A regional training authority equips shared welding workshops, where colleges teach and small metal firms rent time. It needs a six-axis arc-welding robot arm with torch and wire feed, for seams on steel frames and boxes. It buys by open tender and scores price together with upkeep, so this is a middle-priced product that the authority's own fitters can service. With similar buyers, sales are about 800 a year.

The robot works two shifts, mostly in slow welding moves with fast ones between seams. Spatter, grinding dust and hose water reach it. The torch cable must not catch on jigs. The control cabinet (220 V servo drivers, 24 V brake supply) and the welding source (350 A at 60 % duty) are bought separately.

The maker is a machine works with turning, milling, grinding, gear cutting, sheet metal, welding, painting and electronics assembly. Its suppliers cast, forge, mould, extrude, print, plate and heat-treat.

| Need | Target or limit |
|---|---|
| Payload, torch included | 6 kg; 10, 10 and 3 N·m about axes 4, 5, 6 |
| Reach, axis 1 to wrist centre | 1,468 mm |
| Wire upright over an 800 mm table, torch turned any way | out to 1.1 m |
| Speeds, axes 1 to 6 | 230, 230, 230, 430, 430, 630 °/s |
| Turn | axis 1 ±150°; axes 4 and 6 ±170° |
| Repeatability, ISO 9283 | ±0.1 mm |
| Arm width ahead of the elbow | at most 230 mm |
| Mass without cabinet | at most 320 kg |
| Area fixed to the floor | within 700 × 700 mm |
| Protection | IP56 |
| Foot, to suit existing tracks | four M16 on a 270 mm square |
| Tool flange | 45 H7 bore, six M4 on 64 mm, 4 H7 pin |
| Torch | 32 mm shank, 26 mm cable |
| Wire spool | 270 × 103 mm, 52 mm bore |

## Design

**1. The stretched arm sets the loads**

I estimate the masses beyond the shoulder as 17 kg of lower arm, 28 kg of elbow with feeder, 11 kg of forearm, 5 kg of wrist and 6 kg of payload. Stretched out level, they load axis 2 with (17×0.3 + 28×0.65 + 11×1.07 + 5×1.33 + 6×1.47) × 9.81 ≈ 500 N·m. Axis 3 sees about 140 N·m. Axis 1 lifts nothing, but must swing about 70 kg·m².

**2. A stand, because the torch hangs down**

The links give 170 + 620 + √(648² + 200²) = 1,468 mm. With the wire upright, the torch's bend puts the wrist centre about 550 mm above the seam and, at the worst heading, 175 mm farther out than the tip.

- On the floor, the shoulder would be 440 mm high and the tip would reach at most 0.92 m over the table at that heading. That is too short.
- A 470 mm pedestal raises the shoulder to 910 mm, and the tip reaches 1.21 m.

The column is 240 mm square tube with a 6 mm wall. Axis 2's peak of 1,029 N·m tilts it by 0.04 mrad, or 0.06 mm at 1.5 m. A 120 mm tube of that wall would give about 0.5 mm. The robot unbolts from the pedestal at the four M16, so it also fits the tracks.

**3. The torch cable goes through the arm**

A cable outside the forearm needs a loose loop for the roll of axis 4, and that loop catches on jigs. So axes 4 and 6 are hollow. An acetal liner leaves 50 mm clear through the elbow, the flange has its 45 mm bore, and the narrowest place is 36 mm in the torch adapter. The price is a strain-wave reducer built to order, with a 57 mm bore in a 134 mm flange.

**4. Wrist motors behind, belts at the sides**

A motor on axis 5 behind its reducer would reach 75 + 96 = 171 mm from the middle, against the 115 mm allowed. Both wrist motors therefore lie across a hump 68 mm above the roll axis. Each drives a belt in one side beam. Over the covers the forearm is 206 mm wide.

**5. Six drives**

| Axis | Drive | Ratio | Needs, N·m | Rated / peak, N·m | Motor rpm at full speed |
|---|---|---|---|---|---|
| 1 | 1 kW, gears 24:72, hollow cycloidal | 97.6 | acceleration | 248 / 745 | 3,740 |
| 2 | 2 kW, cycloidal | 105 | 500 | 535 / 1,029 | 4,030 |
| 3 | 1 kW, cycloidal | 105 | 140 | 231 / 412 | 4,030 |
| 4 | 400 W, belt 42:56, strain wave | 66.7 | about 15 | 24 / 89 | 4,780 |
| 5 | 100 W, belt 20:28, strain wave | 70 | about 13 | 16 / 34 | 5,020 |
| 6 | 100 W, 8:1 head, belt 20:28, mitres, gears 17:68 | 44.8 | 3 | 6 / 12 | 5,510 with axis 5 |

The motors run to 4,500 rpm, and those up to 400 W to 6,000. Axis 1 reaches full speed in 4.0 rad/s × 70 / 745 ≈ 0.4 s. Every motor has a brake. The reducers' own bearings carry axes 1 to 3. A ball bearing helps at the front of axis 4 and on the far side of axis 5.

**6. Iron below the shoulder, aluminium above**

Base and turret are ductile iron, which is more than twice as stiff as aluminium. Their weight lies near axis 1 and costs little torque. The links from the lower arm on are A356-T6. All are sand cast: at 800 a year patterns pay and dies do not, and cores make the links hollow. Most drafted walls lean by 1.5°, and most machined faces have 3 mm of stock.

Six M14 at 60 kN each hold the lower arm to its reducer. By friction they carry 6 × 60 × 0.15 × 42.5 ≈ 2,300 N·m. Bare screw heads would press about 380 MPa on aluminium that yields at 180, so 28 mm hardened washers bring it to 140 MPa.

**7. Play where it reaches the wire tip**

- Axis 1's gears have 0.12 mm of play at 72 mm radius. Behind the 32.5:1 reducer that is about 0.1 mm at the tip, besides the reducer's own play.
- Axis 6's last gears are set by an eccentric cartridge and its mitres by shims.
- Both hardened spur pairs go out to be lapped.

**8. Power and signals through a turning base**

The harness rises on axis 1 through a 45 mm guide, and 232 mm of its length takes 168° of twist, or 724° a metre. Strain grows with thickness, so the welding current is split over twelve 6 mm² leads. 350 A at 60 % duty heats like 270 A, or 3.8 A/mm². At axis 4 the wrist leads wind round the roll tube in a coil of about two turns.

Feeder and torch are live. They stand on 3 mm phenolic laminate, with insulating bushes round their screws.

**9. Water and hard stops**

A milled labyrinth seals turret to base, with drains below it. The turret's bowl is open and has drains of its own. The covers over belts and cables on the arm have gaskets or liquid gasket. Polyurethane buffers stop axes 1 to 3, but not yet from full speed. Axes 4 to 6 rely on the controller's limits.

**Making**

- Sand cast and milled: base, turret, arm links, wrist housing, belt covers and cable cover.
- Laser cut: plates, sheet covers and brackets; the brackets are also bent. The pedestal is welded, then faced and reamed on top.
- Turned: roll tube, shafts, gears, pulleys, acetal liners and the round insulators. The gears are hobbed and hardened.
- Die cut from rubber strip: gaskets and cable seals.
- Vacuum formed: spool guard.
- Bought: motors, reducers, belts, bearings, seals, mitre gears, connectors, feeder, torch and spool hub.

**Assembly**

1. Build the axis 1 reducer with its gear and cable sleeve, fit it in the turret, and add the base.
2. Add the axis 1 motor, the axis 2 drive and the lower arm.
3. Wind the wrist leads round the roll tube, build the elbow on the bench with both drives and the liner, and screw it to the arm.
4. Add forearm, wrist housing and axis 5 reducer. Lower the pinion cartridge in, then fit the output gear and trunnion, and set both meshes.
5. Fit the wrist motors and belts, then the feeder.
6. Lay the other harnesses and close the covers.
7. Bolt the arm to the pedestal and add spool and torch.

**Service**

Slotted motor plates tension the belts. Pins of 6 and 4 mm zero each axis. The encoder battery comes out on a hatch at the connectors. Axes 1 to 3 and the wrist have grease plugs.

**Check against the brief**

| Target | Verdict |
|---|---|
| 6 kg; 10, 10, 3 N·m | wrist loads met, by the estimates above; axis 2 has only 35 N·m to spare in welding duty, so the elbow must be weighed with its feeder cover; not met in long fast handling at full stretch |
| Reach 1,468 mm | met |
| 1.1 m over the table | met, 1.21 m at the worst heading |
| Speeds | within the motors' top speeds; to be tested with 6 kg |
| Turn | met: ±168°, ±190°, ±190°; axis 1's new stops must leave it ±150° |
| ±0.1 mm | to be tested |
| Width 230 mm | met, 206 mm |
| Mass 320 kg | met, 279 kg estimated; the new stops and covers must keep within the other 41 kg |
| Floor area 700 mm | met, 600 mm |
| IP56 | arm to be tested; missed at the feeder and spool, which are open, so hose water reaches a live feeder: both need closed, sealed covers before release, which will slow spool changes |
| Foot, flange, torch, spool | met as drawn: four M16 on 270 mm; 45 H7 bore, six M4 on 64 mm, 4 H7 pin hole; 32 mm clamp, and 36 mm of way for the 26 mm cable; 51.6 mm hub with 103 mm up to its nut |
| Middle price | not costed |
| Upkeep by the buyer's fitters | eased by the points under Service, but its hours and spares have still to be costed |
| Two shifts | not shown: the lives of reducers, bearings and belts must be worked out for a day of welding and fast moves |

Weak spots still open:

- Axis 2's reducer is rated 412 N·m at a mean 15 rpm, so long fast handling at full stretch is outside its duty. The buyer has yet to be asked whether such work occurs; if it does, this reducer must be a larger one.
- Seal and grease drag takes about 1.05 of the 1.69 N·m that reach axis 4's reducer. This drag must be measured: above 1.29 N·m the axis misses its 15 N·m and needs a larger motor.
- Twist at axis 1's ends is close to what the encoder cables bear, and the axis 4 coil bends tighter than usual near one end. Both need a life test. Ending axis 1 nearer to ±150° would ease the twist; the coil's tightest bend must first be checked against what its cables allow.

The gravest: the stop screws, which are replaced with their buffers after a crash at speed, are estimated to yield above 30 to 40 % of full speed, so a runaway arm could hit someone. Before release, axes 1 to 3 need stops that halt the loaded arm from full speed. Axis 1's must take ½ × 70 × 4.0² ≈ 560 J and axis 2's about 380 J, besides what rotors and motors add and, on axes 2 and 3, the arm's weight. Axis 1 has 18° for this between ±150° and its present ends, which makes about 1,800 N·m on average for the 560 J, and about 2,500 N·m with the motor still driving at its peak of 745 N·m; the rotor adds to that. Each axis' buffer stroke has still to be worked out, and so have the lugs and seats in the castings that bear the force.

The covers also need working out. The feeder's needs sealed ways for wire conduit, welding leads and torch cable, room to pass the lower arm as axis 3 turns, and a mass within axis 2's 35 N·m. The spool's needs a sealed door and a sealed way out for the wire. The model still lacks both these stops and the sealed covers for feeder and spool.

design.py (build123d, millimetres) builds the pieces and their assembly, and ends with product, the parts list, where each made piece names the folder of its shop programs. Its other words: bodies: what moves as one, the first standing still; joins: how the copies of a body hold; joints: a tree, each at 0 in the pose drawn; holds_by: the pair that keeps a setting, or hand, or load; couples: gears, screws, belts and cables; cables: drawn only; order: each copy with the way it comes from, and how far; show: about six seconds of the product at work; stands: false if it is held, hung or bolted down; mounted: what a wall, door or bench holds; carries: the load of its use; yearly: how many are made in a year; spec: the ratings, loads, sizes and flows of such a product; drives: what moves each axis; tools: tool points with their payload; harnesses: wires and cables with their ends, holds and runs, cut to length; tolerances: datums, sizes and fits that matter, by piece. Part 1 of 6:

FILE: design.py
"""Six-axis hollow-wrist arc-welding robot, 6 kg and 1468 mm, on its pedestal, with spool, wire feeder and torch.

Each link is drawn in a frame of its own, in which the arm reaches toward -x and the large motors stand out toward -y.
Base and turret have their origin in the base's underside, the lower arm on J2, the elbow on J3, forearm and wrist in the wrist centre.
"""

import math
from bisect import bisect
from collections import namedtuple
from functools import cache
from itertools import accumulate

from build123d import *


# A machined feature. up: the way it faces; at: the level of its mouth (of a "face": of the finished face); depth: into the metal
# (of a "face": the stock above it); where: centres, or an outline, in the two other coordinates; cored: the hole that is there before
# (of a "ring": its inner diameter).
Cut = namedtuple("Cut", "name kind up at depth where d cored", defaults=(0, 0))
# An outline runs anticlockwise through corners (u, v, fillet radius) and about Round nodes.
Round = namedtuple("Round", "u v r")


def polar(radius, angle, about=(0, 0)):
    return about[0] + radius * math.cos(math.radians(angle)), about[1] + radius * math.sin(math.radians(angle))


def pitch_circle(d, count, first=0.0, about=(0, 0)):
    return [polar(d / 2, first + 360 * k / count, about) for k in range(count)]


def oblong(u0, u1, v0, v1, r=0):
    return [(u0, v0, r), (u1, v0, r), (u1, v1, r), (u0, v1, r)]


def notch(centre, angle, r):
    """A recess for a screw's head, open to that side."""
    return [Round(*centre, r), Round(*polar(2 * r, angle, centre), r)]


def earth_cuts(up, level, centre):
    """A bare seat and a thread for an earth lug."""
    return Cut("earth seat", "spot", up, level + 3, 3, [centre], 16), Cut("earth screw", "tap", up, level, 12, [centre], 6)


def dowel_holes(up, level, centres, d, fit):
    return Cut("dowel holes", "ream", up, level, DOWEL_L[d] / 2 + 1, centres, d + fit)


def dowel_slot(up, level, centre, d, fit, toward=(0, 0)):
    """A dowel that only clocks its piece stands in a slot, which points toward the pilot or the dowel that centres the piece."""
    angle = math.degrees(math.atan2(toward[1] - centre[1], toward[0] - centre[0]))
    return Cut("dowel slot", "slot", up, level, DOWEL_L[d] / 2 + 1, [Round(*polar(s * DOWEL_FLOAT, angle, centre), (d + fit) / 2) for s in (-1, 1)], d + fit)


def key_outline(shaft, low, high):
    r = KEYS[shaft][0] / 2
    return [Round(0, low + r, r), Round(0, high - r, r)]


def key_top(shaft):
    size, sunk = KEYS[shaft]
    return shaft / 2 - sunk + size


def keyseat(up, shaft, low, high):
    return Cut("keyseat", "pocket", up, shaft / 2 if up[0] == "+" else -shaft / 2, KEYS[shaft][1], key_outline(shaft, low, high))


CENTRE = [(0, 0)]
PITCH = {3: 0.5, 4: 0.7, 5: 0.8, 6: 1, 8: 1.25, 10: 1.5, 12: 1.75, 14: 2, 16: 2, 20: 2.5}
CLEAR = {3: 3.4, 4: 4.5, 5: 5.5, 6: 6.6, 8: 9, 10: 11, 12: 12.5, 14: 15.5, 16: 17.5}
LEAD_IN = 0.5  # chamfer at the mouth of every seat
DRILL_POINT = 0.6  # slope of a 118 degree point
PILOT_PLAY = 0.04  # comes off the spigot
LARGE_SEAT_PLAY = 0.08  # more in the largest milled seat, whose spigot is bought
RING_GRIP = 0.02  # comes off the seat of a pressed outer ring
CLAMP_GAP = 0.2  # under a cap that clamps a ring, whose width may be 0.12 short
DOWEL_L = {4: 10, 6: 14, 8: 20, 10: 24}  # ISO 2338, half in each piece
PRESS, SLIP = -0.02, 0.02  # on a dowel's hole
DOWEL_FLOAT = 0.5  # each way along a dowel's slot
KEYS, KEY_ROOM = {8: (3, 1.8), 14: (5, 3), 66: (4, 2.5)}, 0.2  # parallel keys as on servo shafts, by shaft: size, and depth in the shaft
ZERO_PIN, WRIST_PIN = 6, 4  # an axis is mastered where a pin of this size enters the holes or notches of both its links
STOCK = 3  # on machined faces of castings
GASKET_T = 1
DRAFT = math.tan(math.radians(1.5))

# ---------------------------------------------------------------- axes
PEDESTAL = 470
SHOULDER = (-170, 440)  # J2 in the turret: x, z
ARM = 620
ROLL_Z = 200  # J4 above J3
FOREARM = 648
POSE = {"J1": -18, "J2": 3.3, "J3": -16.6, "J4": 41, "J5": -71.5, "J6": 0}  # from arm upright, forearm square and wrist straight
LIMITS = {"J1": (-168, 168), "J2": (-140, 80), "J3": (-78, 150), "J4": (-190, 190), "J5": (-130, 110), "J6": (-190, 190)}

# ---------------------------------------------------------------- pedestal
PLATE, FLOOR_PLATE, TOP_T, TOP_STOCK, TOP_PLATE = 15, 600, 18, 20, 380
COLUMN, COLUMN_WALL, COLUMN_R = 240, 6, 12
GUSSET_OUT, GUSSET_HIGH, GUSSET_T, GUSSET_LAND = 128, 142, 12, 4
ANCHORS = Cut("anchor holes", "drill", "+Z", PLATE, PLATE, [(x, y) for x in (-260, 260) for y in (-195, 195)], 22)
LEVELLERS = Cut("levelling screws", "tap through", "+Z", PLATE, PLATE, [(y, x) for x, y in ANCHORS.where], 20)
FOOT_BOLTS = [(x, y) for x in (-135, 135) for y in (-135, 135)]  # the robot's mounting face: 4 x M16 on a 270 square
TOP_TAPS = Cut("robot bolts", "tap through", "+Z", TOP_T, TOP_T, FOOT_BOLTS, 16)
FOOT_DOWELS, FOOT_DOWEL_D = [(-150, 105), (150, -105)], 10
TOP_CUTS = [
    Cut("robot face", "face", "+Z", TOP_T, TOP_STOCK - TOP_T, oblong(-TOP_PLATE / 2, TOP_PLATE / 2, -TOP_PLATE / 2, TOP_PLATE / 2)),
    dowel_holes("+Z", TOP_T, FOOT_DOWELS, FOOT_DOWEL_D, PRESS),
]
VENT_D = 30

# ---------------------------------------------------------------- J1: hollow cycloidal reducer, size 50C
J1_FACE, J1_FLANGE, J1_SEAT, J1_TOP = 76, 100, 122, 140
J1_OUTPUT_D, J1_PILOT_D, J1_FLANGE_D, J1_RATIO = 150, 182, 222, 32.54
J1_OUTPUT_BOLTS, J1_DOWEL, J1_DOWEL_D = pitch_circle(118, 9, 20), (59, 0), 8
J1_MODULE, J1_PINION_TEETH, J1_GEAR_TEETH = 2, 24, 72
J1_BACKLASH = 0.03  # off each tooth, in modules; after hardening these gears go out to be lapped as a pair
J1_MOTOR_ANGLE = -90
J1_MOTOR = polar(J1_MODULE * (J1_PINION_TEETH + J1_GEAR_TEETH) / 2, J1_MOTOR_ANGLE)
J1_CASE_BOLTS = pitch_circle(202, 8, J1_MOTOR_ANGLE + 22.5)
J1_GEAR_Z, J1_GEAR_W, J1_GEAR_BORE, J1_GEAR_BOLTS = 152, 16, 70, pitch_circle(88, 6)
J1_PINION_W, J1_PINION_L, J1_PINION_HUB = 20, 39, 38
J1_BEARING, J1_BEARING_Z, J1_SEAL = (70, 90, 10), 175, (55, 72, 7)  # the bearing is pressed on the gear's hub, and slides into the turret
SLEEVE_BORE, SLEEVE_FLANGE_D, SLEEVE_FLANGE_T, SLEEVE_BOLTS = 49, 86, 4, pitch_circle(76, 4, 45)

# ---------------------------------------------------------------- 130 mm servo motors of J1 to J3
MOTOR_W, MOTOR_FLANGE_T, MOTOR_PILOT, MOTOR_PCD = 130, 12, 110, 145
SHAFT_D, SHAFT_L, SHAFT_SHOULDER, KEY_W, KEY_TOP, KEYWAY = 22, 45, 7, 6, 13.5, 13.8  # key DIN 6885
SHORT_MOTOR, LONG_MOTOR = 142, 180

# ---------------------------------------------------------------- J2 and J3: cycloidal reducers, sizes 40E and 20E; levels along y
Cycloid = namedtuple("Cycloid", "motor back seat flange face flange_d pilot_d output_d case_bolts case_m output_bolts output_m dowel dowel_d ratio")
J2 = Cycloid(-20, 30, 52, 72, 95, 190, 160, 135, pitch_circle(175, 16, 11.25), 8, [polar(42.5, a + k - 22) for a in (0, 180) for k in (-40, 0, 40)], 14, polar(45, -112), 10, 105)
J3 = Cycloid(-32, 20, 44, 62, 82, 145, 123, 105, pitch_circle(135, 16, 11.25), 6, [polar(33, a + k) for a in (0, 180) for k in (-37, 0, 37)], 10, polar(35, 90), 8, 105)
WASHERS = {16: (17, 30, 3), 14: (15, 28, 2.5), 10: (10.5, 20, 2)}  # ISO 7089, 300 HV
# A stop's 12.9 screw takes the drive's peak torque without yielding: 110 N m of bending on J2, where M14 bears 190, and 59 on J3, where M10 bears 67.
# The controller keeps the speed down near the ends; after a crash at speed, screw and buffer are replaced.
Buffer = namedtuple("Buffer", "d m screw tap")
LARGE_BUFFER, SMALL_BUFFER, BUFFER_L = Buffer(28, 14, 40, 25), Buffer(20, 10, 35, 19.5), 18
MOTOR_O_RING, OUTPUT_O_RING, SLEEVE_O_RING, GREASE_O_RING, FACE_GROOVE = 116, 26, 58, 12, 1.6  # bores of the 2 mm face rings, squeezed 20 %

# ---------------------------------------------------------------- base
FOOT_T, DRUM_R, DRUM_H, BOX_X, BOX_H = 24, 158, 152, 320, 130
# The drum ends in a spigot that runs in a groove of the turret, behind a drip lip. All faces of this labyrinth are milled
SPIGOT_BORE, SPIGOT_D, DRUM_SHOULDER, END_GAP, SIDE_GAP = 294, 306, 146, 2, 4
FOOT = [(-162, -162, 10), (174, -162, 30), (246, -98, 10), (246, 98, 10), (174, 162, 30), (-162, 162, 10)]
BOX = [(100, -74, 12), (200, -74, 12), (240, -106, 14), (BOX_X + STOCK + 3, -106, 12), (BOX_X + STOCK + 3, 106, 12), (240, 106, 14), (200, 74, 12), (100, 74, 12)]
BOX_OPENING = oblong(-84, 84, 18, 112, 10)
BASE_FLOOR, BASE_CLIP_Z, COVER_RECESS = 58, 40, 6
J1_BUFFER, J1_STOP, J1_STOP_Z = (127, 0), oblong(-150, -114, -10.5, 10.5, 5), 120
J1_ZERO, J1_ZERO_BOSS, J1_ZERO_LUG = (197, 0), 150, (163, 177)
TUNNEL, BULKHEAD_X, BULKHEAD_T = oblong(-62, 62, 8, BASE_FLOOR - 4, 6), 146, 12  # a rubber bulkhead shuts the connector box off from the cable well
DRAIN_D, BOTTOM_DRAINS = 10, [(0, y) for y in (-124, 0, 124)]  # over the relief between the feet
WELL_FLOOR, WELL_DRAINS = 69, [polar(122, a) for a in (50, 130, 270)]  # the floor lies 16 under the reducer's seal
# Fresh grease goes in at the drum's side, through a rib and the reducer's output to the cycloid discs, and drives the old out at the top
INLET_ANGLE, INLET_Z, INLET_R, INLET_D, INLET_RIB = 80, 66, 59, 8, oblong(70, 148, -12, 12, 3)
J1_INLET, INLET_AT = polar(INLET_R, INLET_ANGLE), Rot(0, 0, INLET_ANGLE)
INLET_CUTS = [Cut("J1 grease way", "blind drill", "+X", DRUM_R, DRUM_R - INLET_R + 2, [(0, INLET_Z)], 10), Cut("J1 grease inlet", "tap", "+X", DRUM_R, 14, [(0, INLET_Z)], 12)]
BASE_CLIPS, EARTH = [(108, -38), (108, 35)], (84, -66)
BOTTOM_SCREWS = pitch_circle(284, 6, 30)
PANEL_SCREWS = [(y, z) for y in (-93, 0, 93) for z in (10, 120)]
BASE_CUTS = [
    Cut("mounting face", "face", "-Z", 0, STOCK, oblong(-165, BOX_X + 10, -165, 165)),
    Cut("relief between the feet", "face", "-Z", 3, 3, oblong(-54, 54, -220, 220, 26)),
    Cut("cover recess", "recess", "-Z", 0, COVER_RECESS, CENTRE, 300, 260),
    Cut("output screw seats", "spot", "-Z", BASE_FLOOR - 3, 3, J1_OUTPUT_BOLTS, 20),
    Cut("clip seats", "spot", "-Z", BASE_CLIP_Z - 3, 3, [*BASE_CLIPS, EARTH], 26),
    Cut("output screws", "drill", "-Z", BASE_FLOOR, 26, J1_OUTPUT_BOLTS, CLEAR[10]),
    Cut("foot bolts", "drill", "-Z", 0, FOOT_T, FOOT_BOLTS, CLEAR[16]),
    Cut("well drains", "drill", "-Z", BASE_FLOOR - 3, WELL_FLOOR - BASE_FLOOR + 4, WELL_DRAINS, DRAIN_D),
    dowel_holes("-Z", 0, FOOT_DOWELS[:1], FOOT_DOWEL_D, SLIP),
    dowel_slot("-Z", 0, FOOT_DOWELS[1], FOOT_DOWEL_D, SLIP, FOOT_DOWELS[0]),
    Cut("bottom cover screws", "tap", "-Z", COVER_RECESS, 10, BOTTOM_SCREWS, 5),
    Cut("clip and earth screws", "tap", "-Z", BASE_CLIP_Z, 12, [*BASE_CLIPS, EARTH], 6),
    Cut("rim", "face", "+Z", DRUM_H, STOCK, [Round(0, 0, DRUM_R)], cored=280),
    Cut("spigot", "ring", "+Z", DRUM_H, DRUM_H - DRUM_SHOULDER, CENTRE, SPIGOT_D + 40, SPIGOT_D),
    Cut("mouth of the well", "ring", "+Z", DRUM_H, DRUM_H - J1_STOP_Z - 1, CENTRE, SPIGOT_BORE, SPIGOT_BORE - 40),
    Cut("reducer seat", "bore", "+Z", J1_FACE + 4, 4, CENTRE, J1_OUTPUT_D, 90),
    dowel_slot("+Z", J1_FACE, J1_DOWEL, J1_DOWEL_D, SLIP),
    Cut("grease O-ring seat", "spot", "+Z", J1_FACE, FACE_GROOVE, [J1_INLET], GREASE_O_RING + 4),
    Cut("grease riser", "spot", "+Z", J1_FACE - FACE_GROOVE, J1_FACE - FACE_GROOVE - INLET_Z, [J1_INLET], INLET_D),
    Cut("J1 zero pin", "ream", "+Z", J1_ZERO_BOSS, 12, [J1_ZERO], ZERO_PIN),
    Cut("foot bolt seats", "recess", "+Z", FOOT_T + 1, 3, FOOT_BOLTS, 32),
    Cut("connector face", "face", "+X", BOX_X, 2 * STOCK + 1, oblong(-108, 108, -1, BOX_H + 1)),
    Cut("connector plate screws", "tap", "+X", BOX_X, 10, PANEL_SCREWS, 5),
]

# ---------------------------------------------------------------- turret
BOWL_R, BOWL_WALL, RIM_Z, DECK_Z, MOTOR_DECK, RING_R, NOSE_Y = 182, 8, 290, 166, 196, 103, 49
FLANK_R = 162  # on the cable side the bowl is hardly wider than the drum
FLANK = (BOWL_R - FLANK_R, 0)
SKIRT_Z, LIP_Z = 143, DRUM_SHOULDER + END_GAP  # the underside as cast, and as milled outside the groove
NOSE = [(162, 184), (205, 188), (248, 204), (291, 226), (334, 246), (377, 259), (420, 266)]  # z, reach of the bowl's nose
RIM_LINE = [(-285, 392, 0), (-226, 350, 120), (-150, 308, 300), (-50, RIM_Z, 400), (200, RIM_Z, 0), (200, 460, 0), (-285, 460, 0)]
NOSE_RISE = [(-135, 316, 0), (0, 316, 0), (0, 418, 0), (-25, 418, 0), (-70, 361, 200)]  # y, z of the rim where it climbs to the ring
MARK_Z, MARK_Y, J2_ZERO = SHOULDER[1] + RING_R + 20, 26, (4, 114)
TURRET_DRAINS = [polar(167, a) for a in (-35, 215)]  # outside the base's drum
PAD_Y, PAD_X, PAD_Z = 195, (-45, 45), (197, 257)
PAD_HOLES = [(x, z) for x in PAD_X for z in PAD_Z]
SHELF_Z, SHELF_CLIPS, DECK_CLIPS = 276, [(-36, 124), (34, 148)], [(-112, -62), (-22, 72)]
COVER_SCREWS = [p for a in (10, 37, 62) for p in (polar(BOWL_R - 12, -a), polar(FLANK_R - 12, a, FLANK))]
COVER_HORNS, COVER_NOTCH = 70, oblong(0, 96, -122, 100, 20)
# A roof on two posts shuts the cable guide. It turns with the turret, and its grommet holds both harnesses on the axis
ROOF_POSTS, ROOF_POST_Z, POST_L, ROOF_T, ROOF_HOLE = [polar(44, a) for a in (0, 115)], MOTOR_DECK + 8, 80, 3, 48
ROOF_Z, ROOF = ROOF_POST_Z + POST_L, [*[Round(*p, 9) for p in ROOF_POSTS], Round(0, 0, 30)]
V_RING = (50, 59, 11)  # shaft, outside, fitted width
J2_BUFFERS = [polar(113, a, SHOULDER) for a in (-15, 241)]  # met one to two degrees past the range
J1_GREASE, J2_GREASE, J2_GREASE_Z = [(66, 30), (8, 70)], (SHOULDER[0] + 30, 16), SHOULDER[1] + 95
TURRET_EARTH, TURRET_EARTH_Z = (46, 62), MOTOR_DECK + 8
J1_MOTOR_BOLTS = pitch_circle(MOTOR_PCD, 4, J1_MOTOR_ANGLE + 45, J1_MOTOR)
J2_MOTOR_BOLTS = pitch_circle(MOTOR_PCD, 4, 45, SHOULDER)
J2_CASE_BOLTS = [(SHOULDER[0] + x, SHOULDER[1] + z) for x, z in J2.case_bolts]
TURRET_CUTS = [
    Cut("J1 reducer face", "face", "-Z", J1_SEAT, 2 * STOCK, [Round(0, 0, 143)], cored=160),
    Cut("J1 reducer seat", "bore", "-Z", J1_SEAT, J1_TOP - J1_SEAT + 2, CENTRE, J1_PILOT_D + LARGE_SEAT_PLAY, 170),
    Cut("centre gear bearing seat", "bore", "-Z", J1_BEARING_Z, J1_BEARING[2], CENTRE, J1_BEARING[1] + SLIP / 2, 48),
    Cut("inner ring relief", "recess", "-Z", J1_BEARING_Z + J1_BEARING[2], 1, CENTRE, 82, 48),
    Cut("sleeve seal seat", "bore", "-Z", J1_BEARING_Z + J1_BEARING[2] + 1, J1_SEAL[2], CENTRE, J1_SEAL[1], 48),
    Cut("J1 case screws", "tap", "-Z", J1_SEAT, 21, J1_CASE_BOLTS, 10),
    Cut("J1 buffer screw", "tap", "-Z", J1_SEAT, LARGE_BUFFER.tap, [J1_BUFFER], LARGE_BUFFER.m),
    Cut("drip lip", "ring", "-Z", SKIRT_Z, LIP_Z - SKIRT_Z, CENTRE, SPIGOT_D + 34, SPIGOT_D - 6),
    Cut("labyrinth groove", "ring", "-Z", SKIRT_Z, DRUM_H + END_GAP - SKIRT_Z, CENTRE, SPIGOT_D + 2 * SIDE_GAP, SPIGOT_BORE - 2 * SIDE_GAP),
    Cut("drains", "spot", "-Z", LIP_Z, DECK_Z - LIP_Z + 1, TURRET_DRAINS, DRAIN_D),
    Cut("J1 zero pin", "ream", "-Z", J1_ZERO_LUG[0], J1_ZERO_LUG[1] - J1_ZERO_LUG[0] + 1, [J1_ZERO], ZERO_PIN),
    Cut("motor deck", "pocket", "+Z", MOTOR_DECK + STOCK + 1, STOCK + 1, oblong(-68, 68, J1_MOTOR[1] - 68, J1_MOTOR[1] + 68, 24)),
    Cut("sleeve hole", "recess", "+Z", MOTOR_DECK + STOCK, 8, CENTRE, J1_SEAL[0] + 2, 48),
    Cut("J1 motor seat", "bore", "+Z", MOTOR_DECK, 7, [J1_MOTOR], MOTOR_PILOT),
    Cut("pinion room", "recess", "+Z", MOTOR_DECK - 7, 52, [J1_MOTOR], 58),
    Cut("shelf clip seats", "spot", "+Z", SHELF_Z + 3, 3, SHELF_CLIPS, 26),
    Cut("deck clip seats", "spot", "+Z", MOTOR_DECK + 8, 4, DECK_CLIPS, 26),
    Cut("roof post seats", "spot", "+Z", ROOF_POST_Z + 3, 3, ROOF_POSTS, 16),
    Cut("J1 motor screws", "tap", "+Z", MOTOR_DECK, 15, J1_MOTOR_BOLTS, 8),
    Cut("J1 grease outlet and vent", "tap through", "+Z", MOTOR_DECK + STOCK, 24, J1_GREASE, 8),
    *earth_cuts("+Z", TURRET_EARTH_Z, TURRET_EARTH),
    Cut("J2 grease plug seat", "spot", "+Z", J2_GREASE_Z + 6, 6, [J2_GREASE], 14),
    Cut("J2 grease way", "drill", "+Z", J2_GREASE_Z, 35, [J2_GREASE], 6.8),
    Cut("J2 grease plug", "tap", "+Z", J2_GREASE_Z, 12, [J2_GREASE], 8),
    Cut("shelf clip screws", "tap", "+Z", SHELF_Z, 12, SHELF_CLIPS, 6),
    Cut("deck clip screws", "tap", "+Z", MOTOR_DECK + 4, 12, DECK_CLIPS, 6),
    Cut("roof posts", "tap", "+Z", ROOF_POST_Z, 12, ROOF_POSTS, 6),
    Cut("cover screws", "tap", "+Z", RIM_Z, 10, COVER_SCREWS, 5),
    Cut("J2 reducer face", "face", "+Y", J2.seat, STOCK, [Round(*SHOULDER, RING_R + 26)], cored=150),
    Cut("J2 reducer seat", "bore", "+Y", J2.seat, J2.seat - J2.back + 2, [SHOULDER], J2.pilot_d, 138),
    Cut("J2 motor seat", "bore", "+Y", J2.motor + 24, 28, [SHOULDER], MOTOR_PILOT, 100),
    Cut("J2 case screws", "tap", "+Y", J2.seat, 17, J2_CASE_BOLTS, J2.case_m),
    Cut("J2 buffer screws", "tap", "+Y", J2.seat, LARGE_BUFFER.tap, J2_BUFFERS, LARGE_BUFFER.m),
    Cut("J2 zero pin", "ream", "+Y", MARK_Y, MARK_Y + 1, [(SHOULDER[0] + J2_ZERO[0], SHOULDER[1] + J2_ZERO[1])], ZERO_PIN),
    Cut("far pads", "face", "+Y", PAD_Y, STOCK, oblong(-64, 64, 178, 276)),
    Cut("far pad screws", "tap", "+Y", PAD_Y, 12, PAD_HOLES, 8),
    Cut("J2 motor face", "pocket", "-Y", J2.motor - STOCK, STOCK, oblong(SHOULDER[0] - 67, SHOULDER[0] + 67, SHOULDER[1] - 67, SHOULDER[1] + 67, 22)),
    Cut("J2 motor screws", "tap", "-Y", J2.motor, 15, J2_MOTOR_BOLTS, 8),
    Cut("near pads", "face", "-Y", -PAD_Y, STOCK, oblong(-64, 64, 178, 276)),
    Cut("near pad screws", "tap", "-Y", -PAD_Y, 12, PAD_HOLES, 8),
]

# ---------------------------------------------------------------- lower arm; rows: z, inner y, outer y, front x, back x
ARM_ROWS = [(0, 86, 125, -95, 95), (67, 86, 134, -87, 94), (110, 88, 152, -75, 93), (150, 93, 170, -64, 92), (200, 98, 182, -51, 91), (328, 100, 184, -36, 89),
            (420, 95, 174, -39, 86), (470, 86, 156, -45, 84), (520, 78, 131, -54, 81), (570, 75, 114, -65, 77), (620, 75, 109, -72, 72)]
ARM_FULLNESS, ARM_WALL = (6, 4), 8  # back and front half of the section
Hub = namedtuple("Hub", "z r inner outer floor dish scoop")
# The output screws are tightened to 60 and 30 kN. Their washers press 140 MPa on the T6 casting, which yields at 180;
# friction of 0.15 then holds 2290 and 890 N m, more than the reducers' emergency-stop torques of 2058 and 833.
J2_HUB, J3_HUB = Hub(0, 99, 83, 128, 115, 84, Round(5, 135, 42)), Hub(ARM, 76, 72, 112, 98, 62, Round(5, 490, 39))
ARM_CLIPS = [(-12, 138, 130), (-9, 115, 495), (0, 188, 200), (0, 180, 405)]  # screw seats x, y, z: two in the scoops, two outside
J2_LUG_Y, J3_LUG_Y, J3_ZERO, J3_MARK_Y = 58, 39, (29, -89), (-6, 24)
ARM_LUGS = [(oblong(J2_LUG_Y, 98, 100, 150, 4), 30), (oblong(J3_LUG_Y, 86, 506, 541, 4), 39)]  # stop lugs, and the x that they reach
ARM_EARTH, ARM_EARTH_Y = (35, 100), 126
ARM_CUTS = [
    *[cut for name, hub, gear in (("J2", J2_HUB, J2), ("J3", J3_HUB, J3)) for cut in (
        Cut(f"{name} case clearance", "recess", "-Y", hub.inner - 2, gear.face - hub.inner - 1, [(0, hub.z)], gear.pilot_d + 3),
        Cut(f"{name} room for the case screws", "ring", "-Y", hub.inner - 2, 4, [(0, hub.z)], gear.flange_d + 2, gear.flange_d - 38),
        Cut(f"{name} output seat", "bore", "-Y", gear.face - 3, 3, [(0, hub.z)], gear.output_d),
        Cut(f"{name} output screws", "drill", "-Y", gear.face, hub.floor - gear.face + 3, [(x, hub.z + z) for x, z in gear.output_bolts], CLEAR[gear.output_m]),
        Cut(f"{name} screw seats", "spot", "+Y", hub.floor + 3, 3, [(x, hub.z + z) for x, z in gear.output_bolts], WASHERS[gear.output_m][1] + 2),
        dowel_slot("-Y", gear.face, (gear.dowel[0], hub.z + gear.dowel[1]), gear.dowel_d, SLIP, (0, hub.z)),
        Cut(f"{name} grease outlet", "tap through", "+Y", hub.floor + 2, hub.floor - gear.face + 2, [(0, hub.z)], 8))],
    Cut("J2 zero pin", "ream", "-Y", J2_LUG_Y, 12, [J2_ZERO], ZERO_PIN),
    Cut("J3 zero pin", "ream", "-Y", J3_LUG_Y, 12, [(J3_ZERO[0], ARM + J3_ZERO[1])], ZERO_PIN),
    *earth_cuts("+Y", ARM_EARTH_Y, ARM_EARTH),
    *[cut for x, y, z in ARM_CLIPS for cut in (Cut("clip seat", "spot", "+Y", y + 3, 3, [(x, z)], 23), Cut("clip screw", "tap", "+Y", y, 12, [(x, z)], 6))],
]

# ---------------------------------------------------------------- elbow; J4 levels along x
STRUT = [(-50, -72, 25), (72, -72, 14), (72, 100, 14), (-80, 100, 22), (-104, 196, 14), (-262, 196, 14), (-262, 124, 14)]
STRUT_Y, FEEDER_PAD = 34, 98
ROLL_AXIS = [(0, ROLL_Z)]
BARREL_FRONT, BARREL_R, CASE_FRONT, CASE_BACK, CASE_R, BARREL_BACK_R = -271, 70, -106, -76, 78, 73.5
# The J4 reducer is built to order round a size 40 gear set: a 102 flexspline on a 75 x 100 flexible bearing, which leaves the cam 9 of wall round the bore.
J4_OUTPUT, J4_SEAT, J4_FLANGE, J4_PILOT_D, J4_FLANGE_D, J4_BORE, J4_RATIO = -160, -108, -99, 114, 134, 57, 50
J4_CAM_D, J4_CAM_BACK = 75, -114
J4_CASE_BOLTS = pitch_circle(124.5, 8, 22.5, ROLL_AXIS[0])
J4_BEARING, J4_SEAL = (100, 125, 13), (100, 125, 8)
J4_MOTOR_Y, J4_MOTOR_X, J4_MOTOR_L = -117, -98, 120
BELT_CASE = [Round(0, ROLL_Z, CASE_R), Round(J4_MOTOR_Y, ROLL_Z, 53)]
BELT_COVER_SCREWS = [*[polar(CASE_R - 5.5, a, ROLL_AXIS[0]) for a in (-100, -35, 35, 100)], *[polar(47.5, a, (J4_MOTOR_Y, ROLL_Z)) for a in (100, 180, 260)]]
J4_PLATE_SCREWS = [(J4_MOTOR_Y + y, ROLL_Z + s * z) for y, z in ((10, 38.5), (36, 42), (44, 24)) for s in (-1, 1)]  # clear of the belt
J4_PLATE_SEAT = [(J4_MOTOR_Y + y, ROLL_Z + z, 11) for y, z in ((-38, -35.5), (67, -58), (67, 58), (-38, 35.5))]
CABLE_BAY = [(-132, 86, 32), (-74, 130, 32), (-94, 264, 34), (-248, 268, 50), (-248, 128, 50)]
BAY_Y, BAY_TOP, BAY_SCREW_Y = 77, 154, 105
BAY_SCREWS = [(-168, 109), (-239, 180), (-239, 215), (-180, 257), (-98, 230)]
MOUTH_ANGLE, MOUTH, MOUTH_Y = 128, (-103, 108), 128  # the harness enters the cable cover here
MOUTH_AT, MOUTH_SLOT = Pos(MOUTH[0], 0, MOUTH[1]) * Rot(0, -MOUTH_ANGLE, 0), [(BAY_Y - STOCK, -18, 0), Round(MOUTH_Y, 0, 16), (BAY_Y - STOCK, 18, 0)]
MOUTH_SEAL_T, MOUTH_SQUEEZE, MOUTH_HOLE = 6, 1.2, (124.5, 1.2)
ELBOW_EARTH, ELBOW_EARTH_Y = (-102, 136), 48
POST, POST_Y = (-136, 124), 35
COIL_CLIP, COIL_CLIP_Y = (-157, 153), 57
CAP, CAP_D, CAP_Y, CAP_WAY = (-119, 54), 68, -32, 44
CAP_SCREWS = pitch_circle(57, 4, 20, CAP)
J3_BUFFERS = [polar(90, 181), polar(88, 95.5)]
J3_MOTOR_BOLTS = pitch_circle(MOTOR_PCD, 4, 45)
BRACKET_SCREWS, CHEEK_SCREW = [(x, y) for x in (14, 40) for y in (-15, 15)], (86, -40)
J3_GREASE = (-4, 0)
HOSE_LUGS, HOSE_LUG_Z = [(-193, 0), (-119, 0)], 290
J4_ZERO = notch(polar(68, 215), 215, WRIST_PIN / 2)
STRUT_DRAIN_AT, STRUT_DRAIN = Rot(0, 43, 0), Cut("drain", "tap through", "-Z", -87, 11, [(-60, 0)], 6)  # at the lowest point of the wiring room
ELBOW_CUTS = [
    Cut("J3 reducer face", "face", "+Y", J3.seat, STOCK, [Round(0, 0, 77)], cored=110),
    Cut("cable cover face", "face", "+Y", BAY_Y, STOCK, oblong(-250, -72, 84, 270)),
    Cut("J3 reducer seat", "bore", "+Y", J3.seat, J3.seat - J3.back + 2, CENTRE, J3.pilot_d, 100),
    Cut("J3 motor seat", "bore", "+Y", J3.back - 2, J3.back - J3.motor + 1, CENTRE, MOTOR_PILOT, 100),
    Cut("buffer seats", "spot", "+Y", STRUT_Y + 1, 3, J3_BUFFERS, 22),
    Cut("post seat", "spot", "+Y", POST_Y + 4, 4, [POST], 16),
    Cut("coil clip seat", "spot", "+Y", COIL_CLIP_Y + 5, 5, [COIL_CLIP], 20),
    Cut("coil clip screw", "tap", "+Y", COIL_CLIP_Y, 12, [COIL_CLIP], 6),
    Cut("J3 case screws", "tap", "+Y", J3.seat, 14, J3.case_bolts, J3.case_m),
    Cut("post screw", "tap", "+Y", POST_Y, 12, [POST], 6),
    Cut("buffer screws", "tap", "+Y", STRUT_Y - 2, SMALL_BUFFER.tap, J3_BUFFERS, SMALL_BUFFER.m),
    Cut("J3 zero pin", "ream", "+Y", J3_MARK_Y[1], J3_MARK_Y[1] - J3_MARK_Y[0] + 1, [J3_ZERO], ZERO_PIN),
    *earth_cuts("+Y", ELBOW_EARTH_Y, ELBOW_EARTH),
    Cut("cable cover screws", "tap", "+Y", BAY_Y, 14, BAY_SCREWS, 5),
    Cut("J3 motor face", "face", "-Y", J3.motor, 2, oblong(-70, 130, -90, 130, 26)),
    Cut("cap seat", "recess", "-Y", -STRUT_Y, STRUT_Y + CAP_Y + GASKET_T, [CAP], CAP_D + 2),
    Cut("cable way", "recess", "-Y", CAP_Y, 10, [CAP], CAP_WAY),
    Cut("J3 motor screws", "tap", "-Y", J3.motor, 15, J3_MOTOR_BOLTS, 8),
    Cut("cheek screw", "tap", "-Y", J3.motor, 14, [CHEEK_SCREW], 6),
    Cut("cap screws", "tap through", "-Y", CAP_Y, 8, CAP_SCREWS, 4),
    Cut("belt cover face", "face", "+X", CASE_BACK, STOCK + 5, oblong(-200, 110, ROLL_Z - CASE_R - 3, 310, 26)),
    Cut("motor plate seat", "pocket", "+X", J4_MOTOR_X + 6, 6, J4_PLATE_SEAT),
    Cut("motor window", "pocket", "+X", J4_MOTOR_X, 14, oblong(J4_MOTOR_Y - 32, J4_MOTOR_Y + 32, ROLL_Z - 31, ROLL_Z + 31, 8)),
    Cut("J4 flange room", "recess", "+X", CASE_BACK, CASE_BACK - J4_SEAT, ROLL_AXIS, J4_FLANGE_D + 1, J4_PILOT_D - 8),
    Cut("J4 reducer seat", "bore", "+X", J4_SEAT, 32, ROLL_AXIS, J4_PILOT_D, J4_PILOT_D - 8),
    Cut("J4 case screws", "tap", "+X", J4_SEAT, 12, J4_CASE_BOLTS, 5),
    Cut("motor plate screws", "tap through", "+X", J4_MOTOR_X, 12, J4_PLATE_SCREWS, 5),
    Cut("belt cover screws", "tap", "+X", CASE_BACK, 10, BELT_COVER_SCREWS, 4),
    Cut("J3 grease plug", "tap through", "+X", 76, 22, [J3_GREASE], 8),
    Cut("barrel front", "face", "-X", BARREL_FRONT, STOCK + 3, [Round(0, ROLL_Z, BARREL_R + 2)], cored=110),
    Cut("J4 bearing seat", "bore", "-X", BARREL_FRONT, 1 + J4_SEAL[2] + J4_BEARING[2], ROLL_AXIS, J4_BEARING[1] - RING_GRIP, 116),
    Cut("J4 zero notch", "pocket", "-X", BARREL_FRONT, 6, [Round(y, ROLL_Z + z, r) for y, z, r in J4_ZERO]),
    Cut("feeder pad", "face", "+Z", FEEDER_PAD, 3, oblong(-32, 132, -64, 64, 26)),
    Cut("bracket screws", "tap", "+Z", FEEDER_PAD, 14, BRACKET_SCREWS, 6),
    Cut("hose lug screws", "tap", "+Z", HOSE_LUG_Z, 12, HOSE_LUGS, 6),
]
BELT_COVER_H, LINER_BOSS, BELT_COVER_SEAT = 22, -42, -64
FEEDER_CLIP, FEEDER_CLIP_X = (43, 175), -52
LINER_D, LINER_BORE, LINER_FRONT, LINER_BACK, LINER_SCREW_X = 55, 50, -287, -32, LINER_BOSS - 6
LINER_SEAT_D, LINER_HEAD, LINER_O_RING_X = 60, CASE_BACK + BELT_COVER_H - 5, -55
BELT_DRAIN = Cut("drain", "tap through", "-Z", ROLL_Z - CASE_R, 6, [(CASE_BACK + 6.5, 0)], 6)
DRAIN_PLUG_L = 5
BELT_COVER_CUTS = [  # this cover, the cable cover and the bearing retainer go on with liquid gasket
    Cut("joint face", "face", "-X", CASE_BACK, STOCK, oblong(-172, CASE_R + 2, ROLL_Z - CASE_R - 2, ROLL_Z + CASE_R + 2)),
    Cut("liner seat", "bore", "-X", LINER_HEAD, 18, ROLL_AXIS, LINER_SEAT_D, LINER_SEAT_D - 9),
    Cut("screw holes", "drill", "-X", CASE_BACK, BELT_COVER_H, BELT_COVER_SCREWS, CLEAR[4]),
    Cut("screw seats", "spot", "+X", CASE_BACK + BELT_COVER_H, CASE_BACK + BELT_COVER_H - BELT_COVER_SEAT, BELT_COVER_SCREWS, 10),
    Cut("clip seat", "spot", "+X", FEEDER_CLIP_X + 3, 3, [FEEDER_CLIP], 20),
    Cut("clip screw", "tap through", "+X", FEEDER_CLIP_X, 11, [FEEDER_CLIP], 6),
    Cut("liner set screw", "tap through", "+Z", ROLL_Z + 38, 11, [(LINER_SCREW_X, 0)], 6),
]
CABLE_COVER_CUTS = [
    Cut("joint face", "face", "-Y", BAY_Y, STOCK, oblong(-250, -72, 84, 270)),
    Cut("screw holes", "drill", "-Y", BAY_Y, BAY_SCREW_Y - BAY_Y + 1, BAY_SCREWS, CLEAR[5]),
    Cut("screw seats", "spot", "+Y", BAY_TOP, BAY_TOP - BAY_SCREW_Y, BAY_SCREWS, 18),
]

# ---------------------------------------------------------------- forearm
ROOT_X, ROOT_R, ROOT_WALL = FOREARM + BARREL_FRONT - 2, 68, 15
BEAM = [Round(0, 0, 53), (258, 8, 150), (367, -40, 22), (367, 99, 22), (205, 106, 500)]
FORK = [(-80, -59, 6), (128, -59, 250), Round(168, 0, 46), (128, 59, 250), (-80, 59, 6)]
FORK_Y, WEB_Y, BEAM_Y, COVER_Y, COVER_SEAT_Y = 59, 66, 77, 103, 86
CHANNEL_Z = 26  # roof of the torch cable's channel
BEAM_SCREWS = [(-46, 8), (28, 56), (130, 80.5), (290, 95.5), (360.5, 30), (330, -19), (235, 6.5), (120, -18), (34, -38)]
BEAM_NOTCHES = [170, 104, 104, 88, 0, -114, -80, -77, -77]
ROOT_BOLTS, ROOT_DOWEL, ROOT_DOWEL_D = pitch_circle(82, 8, 22.5), (0, -41), 6  # the same at both ends of the roll tube, so a driver passes the front holes
ROOT_PILOT, ROOT_SEAT, LEAD_HOLE, LEAD_HOLE_D, LEAD_BUSH_D, LEAD_BUSH_L = 63, 9, (0, 41), 12.5, 14, 20
LINER_SEAL, MOTOR_BAY_X = (LINER_D, ROOT_PILOT, 5), 220
# The root screws are tightened to 9.5 kN. A long drill's point cuts their seats, on which steel washers of the same cone press 120 MPa
ROOT_HEADS, CONE_WASHER_T, WAY_CAP = ROOT_X - ROOT_WALL + 2, 2, (13, 4.5)
ROOT_SEATS = Cut("root screw seats", "blind drill", "-X", ROOT_HEADS - 3, 3, ROOT_BOLTS, WAY_CAP[0])
DRIVER_WAYS = Cut("capped ways to the upper root screws", "blind drill", "-X", MOTOR_BAY_X - 12, 16, [p for p in ROOT_BOLTS if p[1] > CHANNEL_Z], WAY_CAP[0])
COLLAR_TAP, COLLAR_ANGLES = Cut("collar holes", "tap", "+Y", ROOT_R, 8, [(ROOT_X - 8, 0)], 4), (-66, -40)  # for the user's hose clip
J5_ZERO_R, J5_ZERO_ANGLE = 56, 195
J5_ZERO = polar(J5_ZERO_R, J5_ZERO_ANGLE)
WRIST_MOTOR_Z, J5_SPAN, J6_SPAN = 68, 260, 330  # the spans suit belts of 640 and 780
J5_MOTOR_X, J6_MOTOR_X = (math.sqrt(span**2 - WRIST_MOTOR_Z**2) for span in (J5_SPAN, J6_SPAN))
J5_BELT_ANGLE = math.degrees(math.asin(WRIST_MOTOR_Z / J5_SPAN))
WRIST_PLATE = [(-35, -15, 3), (-20, -21, 3), (22, -21, 3), (49, -7, 3), (49, 7, 3), (22, 21, 3), (-20, 21, 3), (-35, 15, 3)]
WRIST_PLATE_SCREWS = [(-28, -5), (-28, 5), (41, 0)]  # clear of the belt
J5_FACE, J5_OUTPUT_D, J5_PILOT_D, J5_FLANGE_D, J5_FLANGE_T, J5_RATIO = 36, 48, 62, 79, 9, 50  # size 17
J5_CASE_BOLTS = pitch_circle(71, 6, J5_BELT_ANGLE)  # one stands on the belt's line, so that both runs pass between the heads
J5_OUTPUT_BOLTS, J5_DOWEL, J5_DOWEL_D = pitch_circle(27, 6, 30), (19, 0), 4
TRUNNION_BEARING, TRUNNION_BEARING_Y = (60, 78, 10), 62
FOREARM_EARTH, FOREARM_EARTH_Y, EARTH_WAY = (340, 2), 74, (349, 40)
FOREARM_CUTS = [
    *[cut for up, s, x in (("+Y", 1, J5_MOTOR_X), ("-Y", -1, J6_MOTOR_X)) for cut in (
        Cut("cover face", "face", up, s * BEAM_Y, STOCK, oblong(-60, 370, -55, 105)),
        Cut("motor plate seat", "pocket", up, s * BEAM_Y, BEAM_Y - WEB_Y, oblong(x + 7 * s - 44, x + 7 * s + 44, WRIST_MOTOR_Z - 22, WRIST_MOTOR_Z + 22, 8.5)),
        Cut("motor window", "pocket", up, s * WEB_Y, 9, oblong(x + 6 * s - 28, x + 6 * s + 28, WRIST_MOTOR_Z - 21, WRIST_MOTOR_Z + 21, 5.5)),
        Cut("motor plate screws", "tap through", up, s * WEB_Y, 8, [(x + s * u, WRIST_MOTOR_Z + v) for u, v in WRIST_PLATE_SCREWS], 4),
        Cut("cover screws", "tap", up, s * BEAM_Y, 8.5, BEAM_SCREWS, 4))],
    Cut("J5 flange seat", "recess", "+Y", BEAM_Y, BEAM_Y - WEB_Y, CENTRE, J5_FLANGE_D + 2),
    Cut("J5 reducer seat", "rough bore", "+Y", WEB_Y, 8, CENTRE, J5_PILOT_D),
    Cut("window for the J6 motor's tail", "pocket", "+Y", WEB_Y + 3, 12, oblong(J6_MOTOR_X - 22, J6_MOTOR_X + 22, WRIST_MOTOR_Z - 21, WRIST_MOTOR_Z + 21, 7.5)),
    Cut("J5 case screws", "tap through", "+Y", WEB_Y, WEB_Y - FORK_Y, J5_CASE_BOLTS, 4),
    *earth_cuts("+Y", FOREARM_EARTH_Y, FOREARM_EARTH),
    Cut("earth lead way", "drill", "+Y", WEB_Y + 2, 11, [EARTH_WAY], 6),
    Cut("trunnion boss face", "recess", "-Y", -BEAM_Y, BEAM_Y - TRUNNION_BEARING_Y - TRUNNION_BEARING[2], CENTRE, TRUNNION_BEARING[1] + 4),
    Cut("trunnion bearing seat", "bore", "-Y", -TRUNNION_BEARING_Y - TRUNNION_BEARING[2], TRUNNION_BEARING[2], CENTRE, TRUNNION_BEARING[1] - RING_GRIP),
    Cut("trunnion way", "recess", "-Y", -TRUNNION_BEARING_Y, 4, CENTRE, 73),
    Cut("J5 reducer seat, in line with the trunnion's", "finish bore", "-Y", FORK_Y, WEB_Y - FORK_Y + 1, CENTRE, J5_PILOT_D),
    Cut("J5 zero notch", "pocket", "-Y", -BEAM_Y, BEAM_Y - FORK_Y + 0.5, notch(J5_ZERO, J5_ZERO_ANGLE, WRIST_PIN / 2)),
    Cut("root face", "face", "+X", ROOT_X, STOCK + 3, [Round(0, 0, ROOT_R + 1)]),
    Cut("torch cable way", "recess", "+X", ROOT_X, ROOT_WALL + 1, CENTRE, J4_BORE),
    Cut("root pilot and seal seat", "bore", "+X", ROOT_X, ROOT_SEAT, CENTRE, ROOT_PILOT, J4_BORE),
    Cut("root screws", "drill", "+X", ROOT_X, ROOT_WALL, ROOT_BOLTS, CLEAR[6]),
    Cut("lead way", "drill", "+X", ROOT_X, ROOT_WALL, [LEAD_HOLE], LEAD_HOLE_D),
    dowel_slot("+X", ROOT_X, ROOT_DOWEL, ROOT_DOWEL_D, SLIP),
    Cut("J4 zero notch", "pocket", "+X", ROOT_X, 6, J4_ZERO),
]


def beam_cover_cuts(s):
    inward, outward = ("-Y", "+Y")[::s]
    return [
        Cut("joint face", "face", inward, s * (BEAM_Y + GASKET_T), STOCK, oblong(-55, 370, -55, 105)),
        Cut("screw holes", "drill", inward, s * (BEAM_Y + GASKET_T), 9, BEAM_SCREWS, CLEAR[4]),
        *[Cut("screw notch", "pocket", outward, s * COVER_Y, COVER_Y - COVER_SEAT_Y, notch(p, a, 4.5)) for p, a in zip(BEAM_SCREWS, BEAM_NOTCHES)],
    ]


# ---------------------------------------------------------------- wrist, drawn with the flange down
EAR = [Round(0, 0, 43), (-41, -85, 3), (41, -85, 3)]
EAR_Y, EAR_INNER, WRIST_TOP, WRIST_FACE = 57, 24, -70, -120
WRIST_PLAN = [(62, -52, 26), (62, 52, 26), (0, 58, 100), (-62, 52, 26), (-62, -52, 26), (0, -58, 100)]
J6_MODULE, J6_PINION_TEETH, J6_GEAR_TEETH = 1, 17, 68
# After hardening the spur gears go out to be lapped as a pair, to 0.025 of runout together, which swings their play by 0.009 each way.
# The eccentric cartridge sets them to 0.04 of play, and shims then set the mitres to 0.025: 4.0 and 1.7 arcmin at the flange.
# With 0.5 from the gearbox, the wire's tip is free by 0.05 each way.
J6_BACKLASH, MITRE_BACKLASH = 0.02, 0.01  # off each tooth, in modules
J6_PINION = (0, -J6_MODULE * (J6_PINION_TEETH + J6_GEAR_TEETH) / 2)
J6_BEARING, J6_SEAL, J6_ROOF, J6_CORED = (60, 90, 13), (50, 58, 4), -84, 47
CARTRIDGE_D, CARTRIDGE_END, ECCENTRIC, MITRE_ROOM = 22, -89, 0.3, 38
CARTRIDGE = (ECCENTRIC, J6_PINION[1])
PINION_BEARING, MITRE_BEARING, MITRE_BEARING_FLANGE = (10, 19, 5), (8, 16, 4), (18, 1)  # one at each end of the cartridge, hard by its gear
PINION_TEETH_Z, GEAR_TEETH_Z = (-104, -91), (-103, -92)
WRIST_RIM, TOWER_TOP, TOWER_Y = WRIST_FACE + CLAMP_GAP, 38, -21
TOWER_CAP, TOWER_CAP_T = oblong(-18.5, 18.5, -56.5, -24.5, 4), 4  # it goes on with liquid gasket
TOWER_SCREWS = [(x, y) for x in (-14, 14) for y in (-52, -29)]
SEALING_CAP = (37, 5)
CAP_SEAT_Y = TOWER_Y - 1 - SEALING_CAP[1]
J5_HEADS, CLAMP_DISC_D, CLAMP_DISC_T = EAR_INNER + 2, 35.6, 3  # a steel disc spreads the output screws' 10 kN each to 90 MPa on a spot face
TRUNNION_BOLTS = pitch_circle(48, 4, 45)
RETAINER_SCREWS = [(x, y) for x in (-42, 42) for y in (-36, 36)] + [(-54, 0), (54, 0)]
CARTRIDGE_SCREW_Z, MITRE_SCREW_Z, RIB_X = -50, -19.5, 24
CARTRIDGE_SCREWS = [(J6_PINION[1] + y, CARTRIDGE_SCREW_Z) for y in (-3.5, 3.5)]  # they turn the cartridge, and lock it against each other
WRIST_FRONT, WRIST_OUTLET = WRIST_PLAN[3][0], (-14, -90)

WRIST_CUTS = [
    Cut("retainer face", "face", "-Z", WRIST_RIM, STOCK + 1 + CLAMP_GAP, oblong(-64, 64, -60, 60)),
    Cut("crossed roller seat", "bore", "-Z", WRIST_RIM, J6_BEARING[2] - CLAMP_GAP, CENTRE, J6_BEARING[1], J6_CORED),
    Cut("gear room", "recess", "-Z", WRIST_FACE + J6_BEARING[2], J6_ROOF - WRIST_FACE - J6_BEARING[2], CENTRE, 80, J6_CORED),
    Cut("seal seat", "bore", "-Z", J6_ROOF, J6_SEAL[2], CENTRE, J6_SEAL[1], J6_CORED),
    Cut("hub way", "recess", "-Z", J6_ROOF + J6_SEAL[2], 11, CENTRE, J6_SEAL[0] + 3, J6_CORED),
    Cut("retainer screws", "tap", "-Z", WRIST_RIM, 10, RETAINER_SCREWS, 4),
    Cut("reducer side", "face", "+Y", EAR_Y, STOCK + 1, oblong(-45, 45, -122, 45)),
    Cut("case clearance", "recess", "+Y", EAR_Y, EAR_Y - J5_FACE - 3, CENTRE, J5_PILOT_D + 3),
    Cut("J5 output seat", "bore", "+Y", J5_FACE + 3, 3, CENTRE, J5_OUTPUT_D),
    Cut("J5 output screws", "drill", "+Y", J5_FACE, J5_FACE - EAR_INNER + 1, J5_OUTPUT_BOLTS, CLEAR[5]),
    dowel_holes("+Y", J5_FACE, [J5_DOWEL], J5_DOWEL_D, PRESS),
    Cut("trunnion side", "face", "-Y", -EAR_Y, STOCK + 1, oblong(-45, 45, -122, 45)),
    Cut("mitre room", "bore", "-Y", -EAR_Y, 30, CENTRE, MITRE_ROOM),
    Cut("way to the J5 output screws, and their seat", "spot", "-Y", CAP_SEAT_Y, J5_HEADS - CAP_SEAT_Y, CENTRE, SEALING_CAP[0] - 1),
    Cut("sealing cap seat", "finish bore", "-Y", CAP_SEAT_Y, SEALING_CAP[1], CENTRE, SEALING_CAP[0]),
    Cut("J5 zero pin", "ream", "-Y", -EAR_Y, 6, [polar(J5_ZERO_R, J5_ZERO_ANGLE + 90)], WRIST_PIN),
    Cut("trunnion screws", "tap", "-Y", -EAR_Y, 10, TRUNNION_BOLTS, 4),
    Cut("grease and key way", "drill", "-X", -43, 34, [(J6_PINION[1], MITRE_SCREW_Z)], 6.8),
    Cut("grease plug", "tap", "-X", -43, 12, [(J6_PINION[1], MITRE_SCREW_Z)], 8),
    Cut("set screw ways", "spot", "-X", -43, 20, CARTRIDGE_SCREWS, CLEAR[4]),
    Cut("cartridge set screws", "tap through", "-X", -23, 14, CARTRIDGE_SCREWS, 4),
    Cut("grease outlet", "drill", "-X", WRIST_FRONT, 27, [WRIST_OUTLET], 6.8),
    Cut("outlet plug", "tap", "-X", WRIST_FRONT, 12, [WRIST_OUTLET], 8),
    Cut("tower top", "face", "+Z", TOWER_TOP, 5.5, oblong(-26, 26, -62, TOWER_Y + 1)),
    Cut("cartridge way", "spot", "+Z", TOWER_TOP, TOWER_TOP - CARTRIDGE_END, [CARTRIDGE], CARTRIDGE_D - 0.5),
    Cut("pinion room", "spot", "+Z", CARTRIDGE_END, CARTRIDGE_END - PINION_TEETH_Z[0] + 1, [J6_PINION], CARTRIDGE_D - 2),
    Cut("cartridge seat", "finish ream", "+Z", TOWER_TOP, TOWER_TOP - CARTRIDGE_END - 0.5, [CARTRIDGE], CARTRIDGE_D),
    Cut("tower cap screws", "tap", "+Z", TOWER_TOP, 7.5, TOWER_SCREWS, 3),
]

# ---------------------------------------------------------------- belt drives: 5M belts, 9 wide
BELT_PITCH, BELT_W, BELT_T, PITCH_LINE, GROOVE_R, GROOVE_DEPTH = 5, 9, 1.6, 0.57, 1.6, 2.15
TEETH_W, PULLEY_FLANGE, PULLEY_HUB = 11, 1.5, 6
Pulley = namedtuple("Pulley", "teeth bore hub cup", defaults=(0,))
J4_DRIVER, J4_DRIVEN, WRIST_DRIVER, WRIST_DRIVEN = Pulley(42, 14, 26), Pulley(56, 66, 78), Pulley(20, 8, 20), Pulley(28, 8, 20)
J6_DRIVEN, CUP_DEPTH = WRIST_DRIVEN._replace(cup=30), 9.5  # it reaches over the trunnion's nose, so that the belt pulls on the outer bearing
SET_SCREW_M, SET_SCREW_L, SET_SCREW_Z = 4, 4, -4  # each hub is keyed and set with retaining compound; its set screw bears on the key
J4_TEETH_X, WRIST_TEETH_Y = -87, 79
J4_SHAFT_L, J4_KEY_L, WRIST_SHAFT_L, WRIST_KEY_L = 30, 20, 25, 16
MOTOR_PLATE_T, BELT_ADJUST = 3, 3
J4_MOTOR_PILOT, J4_MOTOR_BOLTS = 50, pitch_circle(70, 4, 45)  # 60 mm servo flange
J4_PLATE_TAPS = Cut("motor screws", "tap through", "+Z", 5, 5, J4_MOTOR_BOLTS, 5)
J4_PLATE, J4_GASKET_T = [(-36.5, -34.5, 10), (52, -53.5, 10), (52, 53.5, 10), (-36.5, 34.5, 10)], 0.5  # one gasket seals the plate to the housing and to the motor
WRIST_MOTOR_PILOT, WRIST_MOTOR_BOLTS = 30, pitch_circle(46, 2, 45)  # 40 mm servo flange
WRIST_MOTOR_L, J6_HEAD_L = 96, 50

# ---------------------------------------------------------------- turned pieces: (radius, z) along the outside, and back along the bore
SLEEVE_OUT = [(SLEEVE_FLANGE_D / 2, J1_FACE - SLEEVE_FLANGE_T), (SLEEVE_FLANGE_D / 2, J1_FACE), (27.5, J1_FACE), (27.5, 193.5), (26.8, 195)]
SLEEVE_IN = [(25.5, 195), (SLEEVE_BORE / 2, 194), (SLEEVE_BORE / 2, 74), (26.5, J1_FACE - SLEEVE_FLANGE_T)]
GUIDE_R, GUIDE_FOOT, GUIDE_NECK, GUIDE_TOP = SLEEVE_BORE / 2 + 0.04, J1_FACE - SLEEVE_FLANGE_T - 2, SLEEVE_OUT[-1][1], ROOF_Z - 4
GUIDE_COLLAR = MOTOR_DECK + STOCK + 1.5  # the guide lines the sleeve, its collar covers the lip seal, and its top carries a V-ring
GUIDE_OUT = [(GUIDE_R - 0.5, GUIDE_FOOT), (GUIDE_R, GUIDE_FOOT + 1.5), (GUIDE_R, GUIDE_NECK), (27, GUIDE_NECK), (27, GUIDE_COLLAR), (30, GUIDE_COLLAR), (30, ROOF_Z - V_RING[2]),
             (V_RING[0] / 2, ROOF_Z - V_RING[2]), (V_RING[0] / 2, GUIDE_TOP - 0.5), (V_RING[0] / 2 - 0.5, GUIDE_TOP)]
GUIDE_IN = [(23, GUIDE_TOP), (22.5, GUIDE_TOP - 2), (22.5, GUIDE_FOOT + 2), (23.3, GUIDE_FOOT)]
J1_GEAR_IN = [(35.5, J1_GEAR_W), (J1_GEAR_BORE / 2, J1_GEAR_W - 0.5), (J1_GEAR_BORE / 2, 0.5), (35.5, 0)]
J1_PINION_IN = [(11.5, J1_PINION_L), (SHAFT_D / 2, J1_PINION_L - 0.5), (SHAFT_D / 2, 0.5), (11.5, 0)]
TUBE_FRONT = ROOT_X - FOREARM
TUBE_SPIGOT = (ROOT_PILOT - PILOT_PLAY) / 2
TUBE_OUT = [(TUBE_SPIGOT - 0.5, TUBE_FRONT - 3), (TUBE_SPIGOT, TUBE_FRONT - 2.5), (TUBE_SPIGOT, TUBE_FRONT), (49.3, TUBE_FRONT), (50.005, TUBE_FRONT + 1.5), (50.005, -247),
            (32.5, -247), (32.5, J4_OUTPUT - 8), (47, J4_OUTPUT - 8), (47, J4_OUTPUT), (TUBE_SPIGOT, J4_OUTPUT), (TUBE_SPIGOT, J4_OUTPUT + 2.5), (TUBE_SPIGOT - 0.5, J4_OUTPUT + 3)]
LINER_BEARING = LINER_D / 2 + 0.2  # the tube's front is a greased plain bearing for the liner, right beside the lip seal
TUBE_IN = [(29, J4_OUTPUT + 3), (J4_BORE / 2, J4_OUTPUT + 2.5), (J4_BORE / 2, TUBE_FRONT + 20), (LINER_BEARING, TUBE_FRONT + 17), (LINER_BEARING, TUBE_FRONT - 2.5), (LINER_BEARING + 0.5, TUBE_FRONT - 3)]
LINER_HEAD_R, LINER_GROOVE_R, LINER_GROOVE = (LINER_SEAT_D - 0.1) / 2, LINER_SEAT_D / 2 - FACE_GROOVE, (LINER_O_RING_X - 1.25, LINER_O_RING_X + 1.25)
LINER_OUT = [(LINER_D / 2 - 0.8, LINER_FRONT), (LINER_D / 2, LINER_FRONT + 3), (LINER_D / 2, LINER_HEAD), (LINER_HEAD_R, LINER_HEAD), (LINER_HEAD_R, LINER_GROOVE[0]), (LINER_GROOVE_R, LINER_GROOVE[0]),
             (LINER_GROOVE_R, LINER_GROOVE[1]), (LINER_HEAD_R, LINER_GROOVE[1]), (LINER_HEAD_R, LINER_BACK - 1), (LINER_HEAD_R - 1, LINER_BACK)]
LINER_IN = [(LINER_BORE / 2 + 2, LINER_BACK), (LINER_BORE / 2, LINER_BACK - 4), (LINER_BORE / 2, LINER_FRONT + 1), (LINER_BORE / 2 + 0.2, LINER_FRONT)]
# At the peak torque the inner input bearing takes 700 N of the 1370 that it bears at rest, the pinion's bearing 500 of 840, and the mitre's 440 of 590;
# the upright shaft then bows 0.03 at the mitres, and half that at the rated torque.
# These bearings have C3 play. They are pressed on k5 journals (the pinion's is m5) by their inner rings, and then slide into their seats.
INPUT_BEARING, INPUT_SEAT, SPACER_L = (8, 22, 7), 22.02 / 2, 6
SMALL_JOURNAL, PINION_JOURNAL = INPUT_BEARING[0] / 2 + 0.003, PINION_BEARING[0] / 2 + 0.005
MITRE_JOURNAL = INPUT_BEARING[0] / 2 - 0.005  # a bearing slips over it
SPACER_OUT, SPACER_IN = [(10.65, 0), (10.95, 0.3), (10.95, SPACER_L - 0.3), (10.65, SPACER_L)], [(9, SPACER_L), (9, 0)]
INNER_SPACER_OUT, INNER_SPACER_IN = [(5.55, 0), (5.75, 0.2), (5.75, SPACER_L - 0.2), (5.55, SPACER_L)], [(4.05, SPACER_L), (4.05, 0)]
TRUNNION_END, TRUNNION_SEAT, TRUNNION_HEADS = 78, 66, 73
TRUNNION_LIP = TRUNNION_SEAT + 2 * INPUT_BEARING[2] + SPACER_L
TRUNNION_NOSE = TRUNNION_LIP + 1.5
TRUNNION_SPIGOT = (MITRE_ROOM - PILOT_PLAY) / 2
